**Winged corkscrew for the home**

**Who and why**
- Households that open a few bottles a week and can't or won't tug a cork out by hand.
- Sold in kitchenware shops and supermarkets at about €10. It should look like bright, solid metal.

**What it must do**
- Turn into the cork from a handle on top, then draw the cork by pressing down two wings.
- Draw a stubborn cork of 400 N with no more than 50 N from each hand.
- Lift the cork at least 30 mm in one stroke. A last pull by hand is acceptable.
- Take a 600 N pull without lasting damage.
- Lift crown caps too.

**What it must fit**
- Wine bottles: top 27 to 33 mm across, bore about 18.5 mm.
- Corks: 38 to 49 mm long, up to 24 mm across when free.
- Crown caps: 32 mm across the skirt.
- A cutlery tray: no longer than 195 mm with the wings closed.

**Limits**
- Mass: 120 g or less, as metal and freight are paid by weight.
- No hard metal on the glass.
- Wet hands, wine and washing up by hand must not rust it.
- Surfaces that touch cork or bottle must suit food contact.

**Volume and cost**
- 200,000 a year.
- Factory cost: €2.50 or less, without packaging.

**Who makes it**
- We are a metal housewares firm. Between our shop and regular suppliers we have presses, lathes, welding, forging, wire and tube forming, aluminium and zinc casting, heat treatment, polishing, plating, powder coating, plastics and rubber moulding, and fastener makers.

**Design reasoning**

**What 400 N asks of two hands**

Each wing lifts half the cork's pull, 200 N. I allow a third on top for friction and for the moment when one tooth hands over to the next. The 50 N limit then leaves about 37 N of ideal hand force. The misuse case is 600 N, or 300 N on each wing. For turning the handle I take 1 N m.

**Stroke against effort**

The wings can swing about 150° before they crowd the handle. The stroke is the tooth pitch radius times that angle, and the hand force rises with the same radius.

A radius of 12.6 mm over 153.5° gives 33.8 mm of lift. With the hand 80 mm from the pivot, the ideal force is 200 × 12.6 / 80 = 31.5 N, or 42 N with the allowance.

| Choice | Taken | Alternative | Why it loses |
|---|---|---|---|
| Stroke | 33.8 mm | 45 mm, a whole cork: radius 16.8 mm | 56 N a hand; curing that takes wings 10 mm longer and a handle 11 mm higher, which fills the 195 mm and adds zinc |
| Rack | Round rings | Flat rack | A flat rack can't turn with the handle, so it needs a swivel |
| Large metal parts | Zinc | Aluminium | Far lighter, but slower to cast, harder on dies, and needs extra treatment before chrome |
| Frame | One casting | Pressed sheet | Sleeve, forks, posts and bell become several pressings to join and polish |
| Worm to handle | Cast in | Cross pin | A 1.2 mm hole takes 44% of a 3.4 mm wire's section, and adds drilling and a pin |

Expected cost decides the last three rows; no costing backs this yet.

**A rack that can spin**

The stem carries seven rings, 10.6 mm across and 2.6 mm thick, at a pitch of 6.6 mm. The wing teeth stand 30° apart, so each tooth moves the stem by one ring. Because the rings are round, the handle turns freely while they pass only their travel to the wings. Turning the worm in therefore raises the wings by itself.

The wings work from opposite sides, so their side thrusts cancel on the rack. They stay in mesh at both ends of the stroke and trap the stem.

A tooth is 3 mm wide at its root and 3.5 mm thick. At 300 N acting 2.5 mm out, it sees 300 × 2.5 / (3.5 × 3² / 6) = 143 MPa. The 0.9 mm radius at the root concentrates this about 1.36 times, to 194 MPa. Zinc yields near 220 MPa, but the tooth's 2° draft and rounded edges, left out of this sum, take most of that margin. A root 2.6 mm wide would see 190 MPa before any concentration, which leaves no margin.

The rings are thinner than the teeth so that the teeth can have this width. A 3.5 mm strip of ring, loaded 1.2 mm out, sees only 300 × 1.2 / (3.5 × 2.6² / 6) = 91 MPa.

**A worm that doesn't unwind**

The worm is 3.4 mm wire, 9.4 mm outside, advancing 10 mm a turn. This leaves an open middle of 2.6 mm, so it threads through the cork instead of boring it out.

The tight coil is the hardest-worked steel. At 400 N the inner skin sees 2.33 × 16 × 400 × 3 / (π × 3.4³) = 362 MPa in shear, where 2.33 allows for the curvature. At 600 N it sees 543 MPa. C45 at 38 HRC yields in shear near 600 MPa. A 3 mm wire on the same centre line would reach 699 MPa at 600 N and stay stretched.

The top of the wire is flattened to 5.95 × 1.53 mm and cast into the stem's collar, against twist and pull. At 600 N its shoulders press on the zinc with 600 / ((5.95 − 3.4) × 1.53) = 154 MPa, below the 220 MPa yield.

**From the pivots down to the glass**

Each pivot pushes the frame down with the tooth force plus the hand force: 200 + 32 = 232 N. A fork holds the rivet on both sides of the wing. Two posts lead the force to a bell on the bottle. They stand 24.6 mm apart, so a 24 mm cork rises between them.

A polypropylene liner keeps metal off the glass. Its flat seat takes tops up to about 27 mm, and a cone from there to 33.4 mm centres wider ones. A cone that ended at 32.4 mm would leave a 33 mm top resting on the liner's outer rim. Its hole is 24 mm.

**The handle as cap lifter**

The loop is 43 mm wide, so 1 N m takes about 23 N on each side. Its lower edge is a thin lip that hooks under a cap's skirt, while the top bar rests on the cap. Caps need no extra piece.

**Pieces and processes at 200,000 a year**

| Piece | Material | Process | What it asks of the shape |
|---|---|---|---|
| Frame, 1 | Zinc, chromed | Die casting with slides for bore, bell and forks; bore drilled | Draft, rounded edges, thin even walls |
| Stem, 1 | Zinc, chromed | Die casting round the worm | Ring faces tapered 4°; thick neck hollowed at the back |
| Wing, 2 | Zinc, chromed | Die casting in two halves | Symmetric front to back, so one die serves both sides |
| Worm, 1 | Steel C45 | Wire forming, hardening, grinding; plated with the stem | Straight shank for the casting die to grip |
| Liner, 1 | Polypropylene | Injection moulding | Walls below 2 mm; slides under two hooks |
| Rivet, 2 | Steel C10C, nickelled | Cold heading | Steps that get smaller toward the tail |

The plate is 25 µm of copper, nickel and chrome. It takes 0.1 mm from each fit between two chromed parts: the stem's play in the bore falls from 0.3 to 0.2 mm. No piece is bought as a catalogue part; rivets and liners can come from suppliers.

**Order of assembly**

1. Cast the stem round the worm and plate the two together.
2. Snap the liner into the bell.
3. Lower the stem through the sleeve, worm first.
4. Slide each wing sideways into its fork, with matching teeth in the same groove.
5. Insert the rivets from the front and roll their tails over.
6. Run the stroke, and check for level wings and a free spin.

**Check against the brief**

| Target | Verdict |
|---|---|
| 50 N a hand at 400 N | 31.5 N before friction, about 42 N with allowance; to be tested |
| Lift of 30 mm | Met: 33.8 mm, less about 1 mm of backlash |
| 600 N without damage | Not shown: the coil's inner skin reaches 543 MPa in shear against about 600, and the tooth roots at least 194 MPa against about 220. Work out the teeth on their true section, thicken them if they fall short, and pull-test first samples |
| Bottle tops 27 to 33 mm | Met: the cone takes tops up to 33.4 mm; to be tested |
| Corks | A full 24 mm cork has no play in the liner's 24 mm hole; to be tested. The point reaches 46 mm below the bottle's lip: inside a 49 mm cork, but 8 mm through a 38 mm one, which can drop crumbs in the wine. Still open: shorten the worm by 8 mm, if its grip allows, or ask the buyer |
| Crown caps | To be tested |
| 195 mm closed | Met: 174 mm, handle top to wing tips |
| 120 g | Missed: 138 g |
| No hard metal on glass | Met: a 33 mm top sits in the liner's cone, and the bell's mouth is 34.6 mm |
| Rust, food contact | Chrome and polypropylene chosen for both; to be tested |
| €2.50 | Not costed; served by cast shapes, one wing die, the cast-in worm and only two riveted joints; every piece and the assembly must be priced before release |

The excess mass is the price of zinc with stout forks and loop. Two more weak spots remain. A 30 N sideways push on a paddle is estimated to bring the fork's root to about 210 MPa, close to yield; this needs an exact calculation before tooling, and thicker cheeks if it is confirmed. The fork slots have only 0.5° of draft so that they guide the wings, and their slides must be kept polished.

The mass is a question for the buyer: are 138 g acceptable? If not, it has to be worked out where the loop, paddles and bell can give up 18 g; the model has no such lighter form. Forks and teeth have no metal to spare.

design.py (build123d, millimetres) builds the pieces and their assembly, and ends with product, the parts list, where each made piece names the folder of its shop programs. Its other words: bodies: what moves as one, the first standing still; joins: how the copies of a body hold; joints: a tree, each at 0 in the pose drawn; holds_by: the pair that keeps a setting, or hand, or load; stops: copies that meet at the end of a range; couples: gears, screws, belts and cables; order: each copy with the way it comes from, and how far; show: about six seconds of the product at work; stands: false if it is held, hung or bolted down; set: formed after fitting; yearly: how many are made in a year; spec: the ratings, loads, sizes and flows of such a product.

FILE: design.py
"""Winged corkscrew: two toothed wings lift a ringed stem, and its wire worm, through a frame that sits on the bottle."""
import functools
from math import cos, pi, radians, sin, tan

from build123d import *


length = 165
inside_r = 0.4  # small inside corners of the castings

# Gearing
ring_pitch = 6.6
tooth_step = 30
travel_per_degree = ring_pitch / tooth_step
pivot_x, pivot_z = 16.4, 83.4
pivot_d = 5
swing = 16  # the arms stand this far out from hanging straight
closed, raised = -18.5, 135  # from there until the wings meet the posts, and until the stem's neck seats in the sleeve
cork_pull = 400  # newtons

# Frame: origin on the axis, level with the pivots
sleeve_d, sleeve_top, sleeve_bottom = 13.8, 15.3, -14.3
bore_d, stem_play, core_draft = 10.9, 0.3, 2  # the plate takes 0.1 of the play
ear_r, ear_angle, ear_root, web_bottom, web_blend = 4.8, -58, -6.3, -13.3, 0.8
post_in, post_out, window_r = 12.3, 14.9, 2.2
frame_t, foot_t, frame_draft, frame_edge = 8.2, 5.5, 3, 0.8  # thickness at the forks and at the posts' feet
slot_top = 10.6
slot_w, slot_r, slot_floor, slot_draft = 3.95, 13.8, -10, 0.5  # the plated wing keeps 0.25 of play in the plated fork
tail_hole_d = 3.2
bell_top, bell_step, bell_rim = -58.4, -61, -70.2
bell_top_r, bell_step_r, bell_r, dome_r = 15.2, 15.5, 18.2, 9.5
bead_r, bead_h = 18.8, 1.8
hole_r = 13
ledge, ledge_r, mouth_r, hollow_r = -61.4, 14.3, 17.3, 16

# Liner: origin as for the frame
cork_hole_d = 24
seat, seat_r, cone_r = bell_rim + 3, 14, 16.7  # for wine bottle necks of 27 to 33 across
liner_wall, liner_play, liner_draft = 1.3, 0.1, 0.7
hook_w, hook_catch, hook_h = 6, 0.35, 0.5

# Stem: origin on the axis, at the end of the boss
stem_z = 60
core_d, core_foot = 5.4, 1
ring_d, ring_t, ring_draft, ring_edge = bore_d - stem_play, 2.6, 4, 1.2
top_ring = 59
rings = 7
collar_bottom = 8.3  # the collar guides like a ring, and reaches up to where an eighth would end
neck_d, neck_bottom, neck_chamfer = 11.4, top_ring + ring_pitch - ring_t / 2, 0.4
flat_start, lip_top, lip_w, lip_h = 66.7, 81.2, 23, 5
lip_t = 1.2
pocket_z, pocket_l, pocket_w, pocket_depth = 70.2, 9, 6, 5.6
# The loop's bar from the neck up to the crown: outer x and z, inner x and z
loop_rows = [(3.2, 73, 2.7, 77, 4.6), (9.8, 74.9, 7.5, 78.5, 5.2), (14.8, 79.8, 11.2, 82.5, 5.2), (18.7, 86.2, 13.6, 87.7, 5),
             (21.5, 93.4, 14.4, 92.4, 4.8), (19.6, 98.6, 13.5, 96.4, 4.7), (14.2, 102.2, 10.9, 99.5, 4.8), (7.3, 104.3, 6, 101.8, 5),
             (0, length - stem_z, 0, 102.5, 5)]

# Wing: origin on the pivot, arm hanging straight
wing_t, wing_draft, wing_edge = 3.5, 2, 0.45
pad_d, pad_t, pivot_chamfer = 9, 3.7, 0.3
tip_r, root_r = 13.3, 10
tooth_tip_w, tooth_root_w, tooth_edge, tooth_foot = 2.6, 3, 0.8, 0.9
last_tooth = 17
teeth = 7
nape_angle, shoulder, flank_end, flank_r = -6, (13.7, -2.3), -9.3, 12
arm_in, arm_out, throat, throat_r, knee = 0.7, 8, -5.4, 6, -49
# The paddle from the knee to the tip: z, inner x, outer x, edge radius
paddle_rows = [(knee, arm_in, arm_out, wing_edge, wing_t), (-52, 1.2, 8.2, 0.5, 3.5), (-55, 2.2, 8.8, 0.5, 3.7), (-58, 3.6, 9.8, 0.6, 4.1),
               (-62, 5.7, 11.3, 0.7, 5.1), (-66, 7.6, 12.8, 0.9, 6.4), (-70, 9, 13.9, 1.1, 7.7), (-74, 10.2, 14.6, 1.3, 8.6), (-78, 10.9, 14.9, 1.5, 9),
               (-82, 11.3, 14.6, 1.4, 8.4), (-85, 11.4, 14.1, 1.2, 6.8), (-87, 11.4, 13.5, 0.9, 4.6), (-88, 11.8, 12.8, 0.4, 2)]

# Worm: origin on the axis, level with the point
wire_d, worm_d, lead = 3.4, 9.4, 10
coil_r = (worm_d - wire_d) / 2
shank_end = 44.5
lead_points = [(1.5, 0.2, 38.7), (2.2, -0.5, 35), (1.3, -1.9, 32.3), (-0.9, -3, 30)]  # from the shank into the helix
point_at, coil_angle = -150, 1050  # where the point lies round the axis, and the degrees of helix above it
point_rise, point_stock = 1, 20  # it lies so far above the wire's centre, and so many degrees from the sheared end
point_flats = [(0, 19), (-140, 60), (150, 55)]  # the way that each faces round the axis, and its slope
shank_top, tang_l = 73, 2.5
tang_w, tang_t, tang_run = 1.75 * wire_d, 0.45 * wire_d, 1.05 * wire_d

# Rivet: origin under the head, shank toward -z
head_d = 8
head_h, head_rim = 2, 0.5
rivet_play = 0.2  # the plate takes 0.08 of it
shank_d, tail_d = pivot_d - rivet_play, tail_hole_d - rivet_play
hollow_d, clinch_d, clinch_h = 2.1, 4.8, 0.7
cheek_t = (frame_t - slot_w) / 2 - (pivot_x - shank_d / 2 - bore_d / 2) * tan(radians(slot_draft))


def polar(r, angle):
    return r * cos(radians(angle)), r * sin(radians(angle))


def nearest(shape, point):
    return shape.vertices().sort_by_distance(point)[0]


def bell_room():
    """Half section of the bell's inside: a dome of even wall, the ledge that bears on the liner, and the hole."""
    with BuildSketch(Plane.XZ) as room:
        with BuildLine():
            hole_foot = (hole_r + (bell_top - ledge) * tan(radians(core_draft)), ledge)
            Polyline((mouth_r, bell_rim), (0, bell_rim), (0, bell_top), (hole_r, bell_top), hole_foot, (ledge_r, ledge))
            RadiusArc((ledge_r, ledge), (mouth_r, bell_rim), hollow_r)
        make_face()
        fillet([nearest(room, corner) for corner in (hole_foot, (ledge_r, ledge))], inside_r)
    return room.sketch


def neck_room():
    """Half section of the sleeve's mouth. The stem's neck lands on its cone while the loop still turns clear of the wings."""
    r = (neck_d + stem_play) / 2
    z = stem_z + neck_bottom + neck_chamfer - raised * travel_per_degree - pivot_z + stem_play / 2
    with BuildSketch(Plane.XZ) as room:
        Polygon((0, z - 1), (r - 1, z - 1), (r, z), (r + (sleeve_top - z) * tan(radians(core_draft)), sleeve_top), (0, sleeve_top), align=None)
    return room.sketch


def fork_slot(reach):
    """The room for the right wing, from the bore outward. It widens for its slide, and its floor follows the teeth."""
    with BuildPart() as slot:
        with BuildSketch(Plane.YZ.offset(bore_d / 2 - 1.5)):
            with Locations((0, slot_top - slot_r)):
                RectangleRounded(slot_w - 3 * tan(radians(slot_draft)), 2 * slot_r, inside_r)
        extrude(amount=reach, taper=-slot_draft)
        with BuildSketch(Plane.XZ):
            with Locations((pivot_x, 0)):
                Circle(slot_r)
                Rectangle(reach, 2 * slot_r, align=(Align.MIN, Align.CENTER))
            Polygon((0, slot_floor + 0.5), (pivot_x, slot_floor - 0.5), (pivot_x, sleeve_top), (0, sleeve_top), align=None)
        extrude(amount=frame_t, both=True, mode=Mode.INTERSECT)
    return slot.part


def pivot_holes():
    """The rivet's shank goes through the front cheek of each fork, and its tail through the rear one."""
    with BuildPart() as holes:
        for d, depth in ((pivot_d, frame_t / 2), (tail_hole_d, -frame_t / 2)):
            with BuildSketch(Plane.XZ):
                with GridLocations(2 * pivot_x, 0, 2, 1):
                    Circle(d / 2)
            extrude(amount=depth)
    return holes.part


@functools.cache
def frame_body():
    """The frame's outside, before anything is cored or drilled."""
    with BuildPart() as body:
        # webs, ears and posts
        with BuildSketch(Plane.XZ) as side:
            with BuildLine():
                ear_end, foot = Vector(pivot_x, 0) + polar(ear_r, ear_angle), bell_step + 0.6
                Polyline(ear_end, (post_out, ear_root), (post_out, foot), (post_in, foot), (post_in, web_bottom), (0, web_bottom), (0, ear_r), (pivot_x, ear_r))
                ThreePointArc((pivot_x, ear_r), (pivot_x + ear_r, 0), ear_end)
            make_face()
            for corner, r in (((post_in, web_bottom), window_r), ((post_out, ear_root), 1), (ear_end, 3)):
                fillet(nearest(side, corner), r)
            mirror(about=Plane.YZ)
        extrude(amount=frame_t / 2, taper=frame_draft)
        # the posts thin toward the bell
        post_top = web_bottom - window_r - 1
        split(bisect_by=Plane((0, -frame_t / 2, post_top), z_dir=(0, post_top - foot, (frame_t - foot_t) / 2)))
        front = body.faces().filter_by(lambda face: face.normal_at().Y < -0.9)
        fillet(front.edges().filter_by(lambda edge: abs(edge.center().Z - post_top) > 0.01), frame_edge)
        mirror(about=Plane.XZ)
        # sleeve
        with BuildSketch(Plane.YZ) as sleeve:
            Polygon((0, sleeve_bottom), (bore_d / 2, sleeve_bottom), (sleeve_d / 2, sleeve_bottom + 0.15), (sleeve_d / 2, sleeve_top - 0.1), (neck_d / 2 + 0.3, sleeve_top), (0, sleeve_top), align=None)
            fillet(nearest(sleeve, (sleeve_d / 2, sleeve_top)), 0.6)
        revolve(axis=Axis.Z)
        fillet(body.edges(Select.NEW), web_blend)
        # bell: collar, dome and bead
        with BuildSketch(Plane.XZ) as bell:
            with BuildLine():
                bead_top, bead_foot = (bell_r, bell_rim + bead_h), (bell_r + 0.1, bell_rim)
                Polyline(bead_foot, (0, bell_rim), (0, bell_top), (hole_r, bell_top), (bell_top_r, bell_top - 0.15), (bell_step_r, bell_step))
                RadiusArc((bell_step_r, bell_step), bead_top, dome_r)
                ThreePointArc(bead_top, (bead_r, bell_rim + bead_h / 2), bead_foot)
            make_face()
            fillet(nearest(bell, (bell_top_r, bell_top)), 0.4)
        revolve(axis=Axis.Z)
    return body.part


def make_frame():
    with BuildPart() as frame:
        add(frame_body())
        revolve([bell_room().face(), neck_room().face()], Axis.Z, mode=Mode.SUBTRACT)
        Cylinder(bore_d / 2, 3 * sleeve_top, mode=Mode.SUBTRACT)
        with PolarLocations(0, 2):
            add(fork_slot(pivot_x + ear_r), mode=Mode.SUBTRACT)
        add(pivot_holes(), mode=Mode.SUBTRACT)
    return frame.part


def liner_room():
    """Half section of the liner's inside: the cone that centres the bottle, the seat, and the cork hole."""
    top, bore_r = bell_top + liner_play + hook_h, cork_hole_d / 2
    edge = (bore_r + (top - seat) * tan(radians(liner_draft)), seat)
    with BuildSketch(Plane.XZ) as room:
        Polygon((0, bell_rim), (cone_r, bell_rim), (seat_r, seat), edge, (bore_r, top), (0, top), align=None)
        for corner, r in ((edge, 0.3), ((seat_r, seat), 0.8)):
            fillet(nearest(room, corner), r)
    return room.sketch


def make_liner():
    """The plastic ring that bears on the glass. It goes up into the bell, and two hooks snap over the top."""
    lean = tan(radians(liner_draft))
    neck_r, body_r, rim_r = hole_r - liner_play, ledge_r - 0.5, mouth_r - liner_play
    back, top, barb = seat + liner_wall, bell_top - liner_play, bell_top + liner_play
    with BuildPart() as liner:
        # hooks
        with BuildSketch(Plane.XZ):
            Polygon((0, top), (neck_r, top), (neck_r, barb), (hole_r + hook_catch, barb), (hole_r + hook_catch, barb + 0.15), (neck_r, barb + hook_h), (0, barb + hook_h), align=None)
        revolve(axis=Axis.Z)
        Box(hook_w, 2 * bead_r, -2 * bell_rim, mode=Mode.INTERSECT)
        # skirt, body and neck
        with BuildSketch(Plane.XZ) as ring:
            elbow, waist, nook = (seat_r + 0.8, back), (body_r + (ledge - back) * lean, back), (neck_r + (top - ledge) * lean, ledge)
            Polygon((0, bell_rim), (rim_r, bell_rim), (rim_r - 0.2, bell_rim + bead_h), elbow, waist, (body_r, ledge), nook, (neck_r, top), (0, top), align=None)
            for corner, r in ((elbow, 1), (waist, inside_r), (nook, inside_r)):
                fillet(nearest(ring, corner), r)
        revolve(axis=Axis.Z)
        revolve(liner_room(), Axis.Z, mode=Mode.SUBTRACT)
    return liner.part


def loop_section(outer_x, outer_z, inner_x, inner_z, t):
    """Half an ellipse across the bar of the loop, on one side of the parting."""
    outer, inner = Vector(outer_x, 0, outer_z), Vector(inner_x, 0, inner_z)
    across = Plane((outer + inner) / 2, x_dir=outer - inner, z_dir=(outer - inner).cross(Vector(0, 1, 0)))
    a = (outer - inner).length / 2
    return across * Wire([Edge.make_ellipse(a, t / 2, end_angle=180), Edge.make_line((-a, 0), (a, 0))])


def neck_pocket():
    # A round-bottomed hollow in the back keeps the neck under 6 thick, so that its front doesn't sink
    with BuildPart() as pocket:
        with BuildSketch(Plane.XZ.offset(-neck_d / 2)):
            with Locations((0, pocket_z)):
                SlotOverall(pocket_l, pocket_w, rotation=90)
        extrude(amount=pocket_depth, taper=7)
        fillet(pocket.faces().sort_by(Axis.Y)[0].edges(), 2)
    return pocket.part


@functools.cache
def stem_body():
    """The stem, without the worm's room."""
    flare = (ring_d - core_d) / 2 * tan(radians(ring_draft))
    collar_top = top_ring - rings * ring_pitch + ring_t / 2
    levels = [top_ring - k * ring_pitch for k in range(rings)]
    with BuildPart() as stem:
        # boss and core, with the collar, the rings and the neck on it
        with BuildSketch(Plane.XZ) as rack:
            Rectangle(core_d / 2, lip_top, align=Align.MIN)
            for low, high in [(collar_bottom, collar_top), *[(z - ring_t / 2, z + ring_t / 2) for z in levels]]:
                Polygon((core_d / 2, low - flare), (ring_d / 2, low), (ring_d / 2, high), (core_d / 2, high + flare), align=None)
            Polygon((core_d / 2, neck_bottom - flare), (neck_d / 2 - neck_chamfer, neck_bottom), (neck_d / 2, neck_bottom + neck_chamfer), (neck_d / 2, lip_top), (core_d / 2, lip_top), align=None)
            fillet(nearest(rack, (core_d / 2, 0)), inside_r)
            for inner, outer, top, r in ((core_d / 2 + 1, ring_d, top_ring + ring_t, ring_edge), (core_d / 2 - 0.1, core_d / 2 + 0.1, neck_bottom, core_foot)):
                fillet(rack.vertices().filter_by_position(Axis.X, inner, outer).filter_by_position(Axis.Y, 1, top), r)
        revolve(axis=Axis.Z)
        # lip for crown caps of 32 across; two flats slant from the neck up to its edge
        with BuildSketch(Plane.XZ):
            Polygon((-lip_w / 2, lip_top), (-neck_d / 2 - 1, lip_top - lip_h), (neck_d / 2 + 1, lip_top - lip_h), (lip_w / 2, lip_top), align=None)
        extrude(amount=neck_d / 2, both=True)
        with BuildSketch(Plane.YZ):
            Polygon((neck_d / 2 + 0.1, flat_start - 0.3), (neck_d, flat_start), (neck_d, lip_top + 1), (0, lip_top + 1), (0, lip_top - 0.05), (lip_t / 2, lip_top - 0.15), align=None)
            mirror(about=Plane.YZ)
        extrude(amount=lip_w, both=True, mode=Mode.SUBTRACT)
        add(neck_pocket(), mode=Mode.SUBTRACT)
        # loop
        rows = loop_rows + [(-ox, oz, -ix, iz, t) for ox, oz, ix, iz, t in loop_rows[-2::-1]]
        half = Solid.make_loft([loop_section(*row) for row in rows])
        add([half, half.mirror(Plane.XZ)])
    return stem.part


def make_stem():
    with BuildPart() as stem:
        add(stem_body())
        with Locations((0, 0, -stem_z)):
            add(worm_shank(), mode=Mode.SUBTRACT)
    return stem.part


def paddle_section(z, inner, outer, edge, width):
    """The paddle across: drafted from the parting like the arm, with its edges rounded."""
    lean = width / 2 * tan(radians(wing_draft))
    with BuildSketch(Plane.XY.offset(z)) as section:
        Polygon((inner, 0), (inner + lean, -width / 2), (outer - lean, -width / 2), (outer, 0), (outer - lean, width / 2), (inner + lean, width / 2), align=None)
        fillet(section.vertices().filter_by(lambda v: abs(v.Y) > 0.1), edge)
    return section.sketch.wire()


def make_wing():
    with BuildPart() as wing:
        # hub with its end shoulder, arm and teeth
        with BuildSketch(Plane.XZ) as side:
            with BuildLine():
                heel, nape = polar(root_r, last_tooth + (teeth - 0.5) * tooth_step), polar(root_r, nape_angle)
                ThreePointArc(heel, (0, root_r), nape)
                Polyline(nape, shoulder, (arm_out, flank_end), (arm_out, knee), (arm_in, knee), (arm_in, throat), heel)
            make_face()
            for corner, r in (((arm_out, flank_end), flank_r), ((arm_in, throat), throat_r), (shoulder, 0.6), (heel, 0.6), (nape, inside_r)):
                fillet(nearest(side, corner), r)
            with PolarLocations(0, teeth, last_tooth, teeth * tooth_step):
                Polygon((root_r - 0.5, -tooth_root_w / 2), (tip_r, -tooth_tip_w / 2), (tip_r, tooth_tip_w / 2), (root_r - 0.5, tooth_root_w / 2), align=None)
            for k in range(teeth):
                for r, w, round_r in ((tip_r, tooth_tip_w, tooth_edge), (root_r, tooth_root_w, tooth_foot)):
                    fillet([nearest(side, Vector(r, y).rotate(Axis.Z, last_tooth + k * tooth_step)) for y in (-w / 2, w / 2)], round_r)
        extrude(amount=wing_t / 2)
        draft(wing.faces().sort_by(Axis.Z)[1:].filter_by(Axis.Y, reverse=True), Plane.XZ, wing_draft)
        fillet(wing.faces().sort_by(Axis.Y)[0].edges().sort_by(Axis.Z)[1:], wing_edge)
        # a pad round the pivot, as large as the ear, takes up the fork's width
        with BuildSketch(Plane.XZ):
            Circle(pad_d / 2)
        extrude(amount=pad_t / 2, taper=wing_draft)
        mirror(about=Plane.XZ)
        # paddle
        add(Solid.make_loft([paddle_section(*row) for row in paddle_rows]))
        # pivot hole, with a lead for the rivet
        Cylinder(pivot_d / 2, 2 * wing_t, rotation=(90, 0, 0), mode=Mode.SUBTRACT)
        chamfer(wing.edges(Select.NEW).filter_by(GeomType.CIRCLE), pivot_chamfer)
    return wing.part


def coil(angle):
    """The wire's centre and its downward heading, so many degrees up the right-handed helix from the point."""
    x, y = polar(coil_r, point_at + angle)
    return Vector(x, y, lead * angle / 360 - point_rise), Vector(y, -x, -lead / (2 * pi)).normalized()


def point_flat(way, slope):
    """A plane in which the point is ground. It touches the last turn only, from below and outside."""
    return Plane((*polar(coil_r, point_at), 0), z_dir=(*polar(-sin(radians(slope)), way), cos(radians(slope))))


def lead_in():
    """The wire's centre line from the shank into the helix."""
    centre, heading = coil(coil_angle)
    return Edge.make_spline([Vector(0, 0, shank_end), *map(Vector, lead_points), centre], [Vector(0, 0, -1), heading])


def worm_shank():
    """The straight wire. Its flattened tang is cast into the stem's collar, against pull and twist."""
    round_end = shank_top - tang_l - tang_run
    with BuildPart() as shank:
        for z, w, t, r in ((round_end, wire_d - 0.04, wire_d - 0.04, wire_d / 2 - 0.05), (shank_top - tang_l, tang_w, tang_t, 0.05)):
            with BuildSketch(Plane.XY.offset(z)):
                RectangleRounded(w, t, r)
        loft()
        extrude(shank.faces().sort_by(Axis.Z)[-1], tang_l)
        with BuildSketch(Plane.XY.offset(shank_end)):
            Circle(wire_d / 2)
        extrude(amount=round_end - shank_end)
    return shank.part


def make_worm():
    with BuildPart() as worm:
        add(worm_shank())
        sweep(worm.faces().sort_by(Axis.Z)[0], lead_in())
        # helix
        end, heading = coil(-point_stock)
        turns = Edge.make_helix(lead, lead * (coil_angle + point_stock) / 360, coil_r)
        sweep(Face(Wire.make_circle(wire_d / 2, Plane(end, z_dir=heading))), Location((0, 0, end.Z), point_at - point_stock) * turns, is_frenet=True)
        for flat in point_flats:
            split(bisect_by=point_flat(*flat))
    return worm.part


def rivet_outline(*tail):
    """Half section of the rivet: domed head, shank and shoulder, then the given tail up to the floor of its hollow."""
    step = cheek_t - frame_t
    with BuildSketch(Plane.XZ) as outline:
        with BuildLine():
            TangentArc((0, head_h), (head_d / 2, head_rim), tangent=(1, 0))
            Polyline((head_d / 2, head_rim), (head_d / 2, 0), (shank_d / 2, 0), (shank_d / 2, step), (tail_d / 2, step), *tail, (hollow_d / 2, step - 0.8), (0, step - 0.4), (0, head_h))
        make_face()
        fillet(nearest(outline, (head_d / 2, head_rim)), head_rim - 0.1)
    return outline.sketch


def make_rivet():
    back, crest = -frame_t, -frame_t - clinch_h
    with BuildPart() as rivet:
        revolve(rivet_outline((tail_d / 2, back), (clinch_d / 2, back), (clinch_d / 2, crest), (hollow_d / 2, crest)), Axis.Z)
        fillet(rivet.faces().sort_by(Axis.Z)[0].edges(), 0.5)
    return rivet.part


if __name__ == "__main__":
    wing, rivet = make_wing(), make_rivet()
    assembly = Compound(children=[
        Location((0, 0, pivot_z)) * make_frame(),  # Frame-1
        Location((0, 0, pivot_z)) * make_liner(),  # Liner-1
        Location((0, 0, stem_z)) * make_stem(),  # Stem-1
        Location((0, 0, 0)) * make_worm(),  # Worm-1
        Location((pivot_x, 0, pivot_z), (0, -swing, 0)) * wing,  # Wing-1
        Location((-pivot_x, 0, pivot_z), (0, swing, 180)) * wing,  # Wing-2
        *[Location((x, -frame_t / 2, pivot_z), (90, 0, 0)) * rivet for x in (pivot_x, -pivot_x)],  # Rivet
    ])

product = {
    "name": "Winged corkscrew",
    "yearly": 200000,
    "pieces": {
        "Frame": {"folder": "frame", "material": "zinc", "finish": "chrome"},
        "Liner": {"folder": "liner", "material": "PP", "finish": "light grey plastic"},
        "Stem": {"folder": "stem", "material": "zinc", "finish": "chrome"},
        "Wing": {"folder": "wing", "material": "zinc", "finish": "chrome"},
        "Worm": {"folder": "worm", "material": "steel C45", "finish": "chrome"},
        "Rivet": {"folder": "rivet", "material": "cold-heading steel C10C", "finish": "nickel", "set": True},
    },
    "bodies": {"frame": ["Frame-1", "Liner-1", "Rivet-1", "Rivet-2"], "stem": ["Stem-1", "Worm-1"], "right wing": ["Wing-1"], "left wing": ["Wing-2"]},
    "joins": [["Stem-1", "Worm-1", "overmould"], ["Rivet-1", "Frame-1", "stake"], ["Rivet-2", "Frame-1", "stake"], ["Liner-1", "Frame-1", "snap"]],
    "joints": [
        {"name": "right wing", "type": "hinge", "on": "frame", "moves": "right wing", "at": [pivot_x, 0, pivot_z], "axis": [0, -1, 0], "range": [closed, raised], "holds_by": "hand"},
        {"name": "left wing", "type": "hinge", "on": "frame", "moves": "left wing", "at": [-pivot_x, 0, pivot_z], "axis": [0, 1, 0], "range": [closed, raised], "holds_by": "hand"},
        {"name": "stem", "type": "turn-slide", "on": "frame", "moves": "stem", "at": [0, 0, pivot_z], "axis": [0, 0, -1],
         "range": [closed * travel_per_degree, raised * travel_per_degree], "holds_by": "hand"},
    ],
    "couples": [
        {"follows": "stem.slide", "drive": "right wing", "ratio": travel_per_degree, "between": ["Stem-1", "Wing-1"]},
        {"follows": "left wing", "drive": "stem.slide", "ratio": 1 / travel_per_degree, "between": ["Wing-2", "Stem-1"]},
    ],
    # Closed, the wings meet the posts; raised, the stem's neck seats in the sleeve and stops them too
    "stops": [*({"joint": joint, "at": closed, "between": [copy, "Frame-1"]} for joint, copy in (("right wing", "Wing-1"), ("left wing", "Wing-2"))),
              {"joint": "stem.slide", "at": raised * travel_per_degree, "between": ["Stem-1", "Frame-1"]}],

    "order": [
        {"put": ["Frame-1"]},
        {"put": ["Liner-1"], "from": [0, 0, -1], "travel": 15},
        # the stem isn't pushed on: it is cast round the worm's tang in its die
        {"group": "spindle", "steps": [{"put": ["Worm-1"]}, {"put": ["Stem-1"], "from": [0, 0, 1], "travel": 15}]},
        {"put": ["@spindle"], "from": [0, 0, 1], "travel": 105},
        {"put": ["Wing-1"], "from": [1, 0, 0], "travel": 25},
        {"put": ["Wing-2"], "from": [-1, 0, 0], "travel": 25},
        {"put": ["Rivet-1", "Rivet-2"], "from": [0, -1, 0], "travel": 12},
    ],
    "show": [
        {"move": {"right wing": closed}, "seconds": 0.6},
        {"move": {"right wing": raised, "stem.turn": (raised - closed) * travel_per_degree / lead * 360}, "seconds": 3, "steady": True},
        {"move": {"right wing": closed}, "seconds": 1.6},
        {"move": {"right wing": 0, "stem.turn": 720}, "seconds": 1},
    ],

    "spec": {
        "size": [107, 2 * bead_r, length],
        "grams": 138,
        # two hands share this pull, one on each wing
        "work": [{"drive": "right wing", "by": "hand", "out": "stem.slide", "travel": 30, "newtons": cork_pull}],
        "loads": [{"on": "Worm-1", "newtons": cork_pull, "way": [0, 0, -1], "at": [0, 0, shank_end]}, {"joint": "right wing", "newtons": 45}, {"joint": "left wing", "newtons": 45},
                  {"on": "Wing-1", "newtons": 30, "way": [0, 1, 0], "at": [50, 0, 12]}],  # a paddle pressed askew
    },
    "stands": False,
}
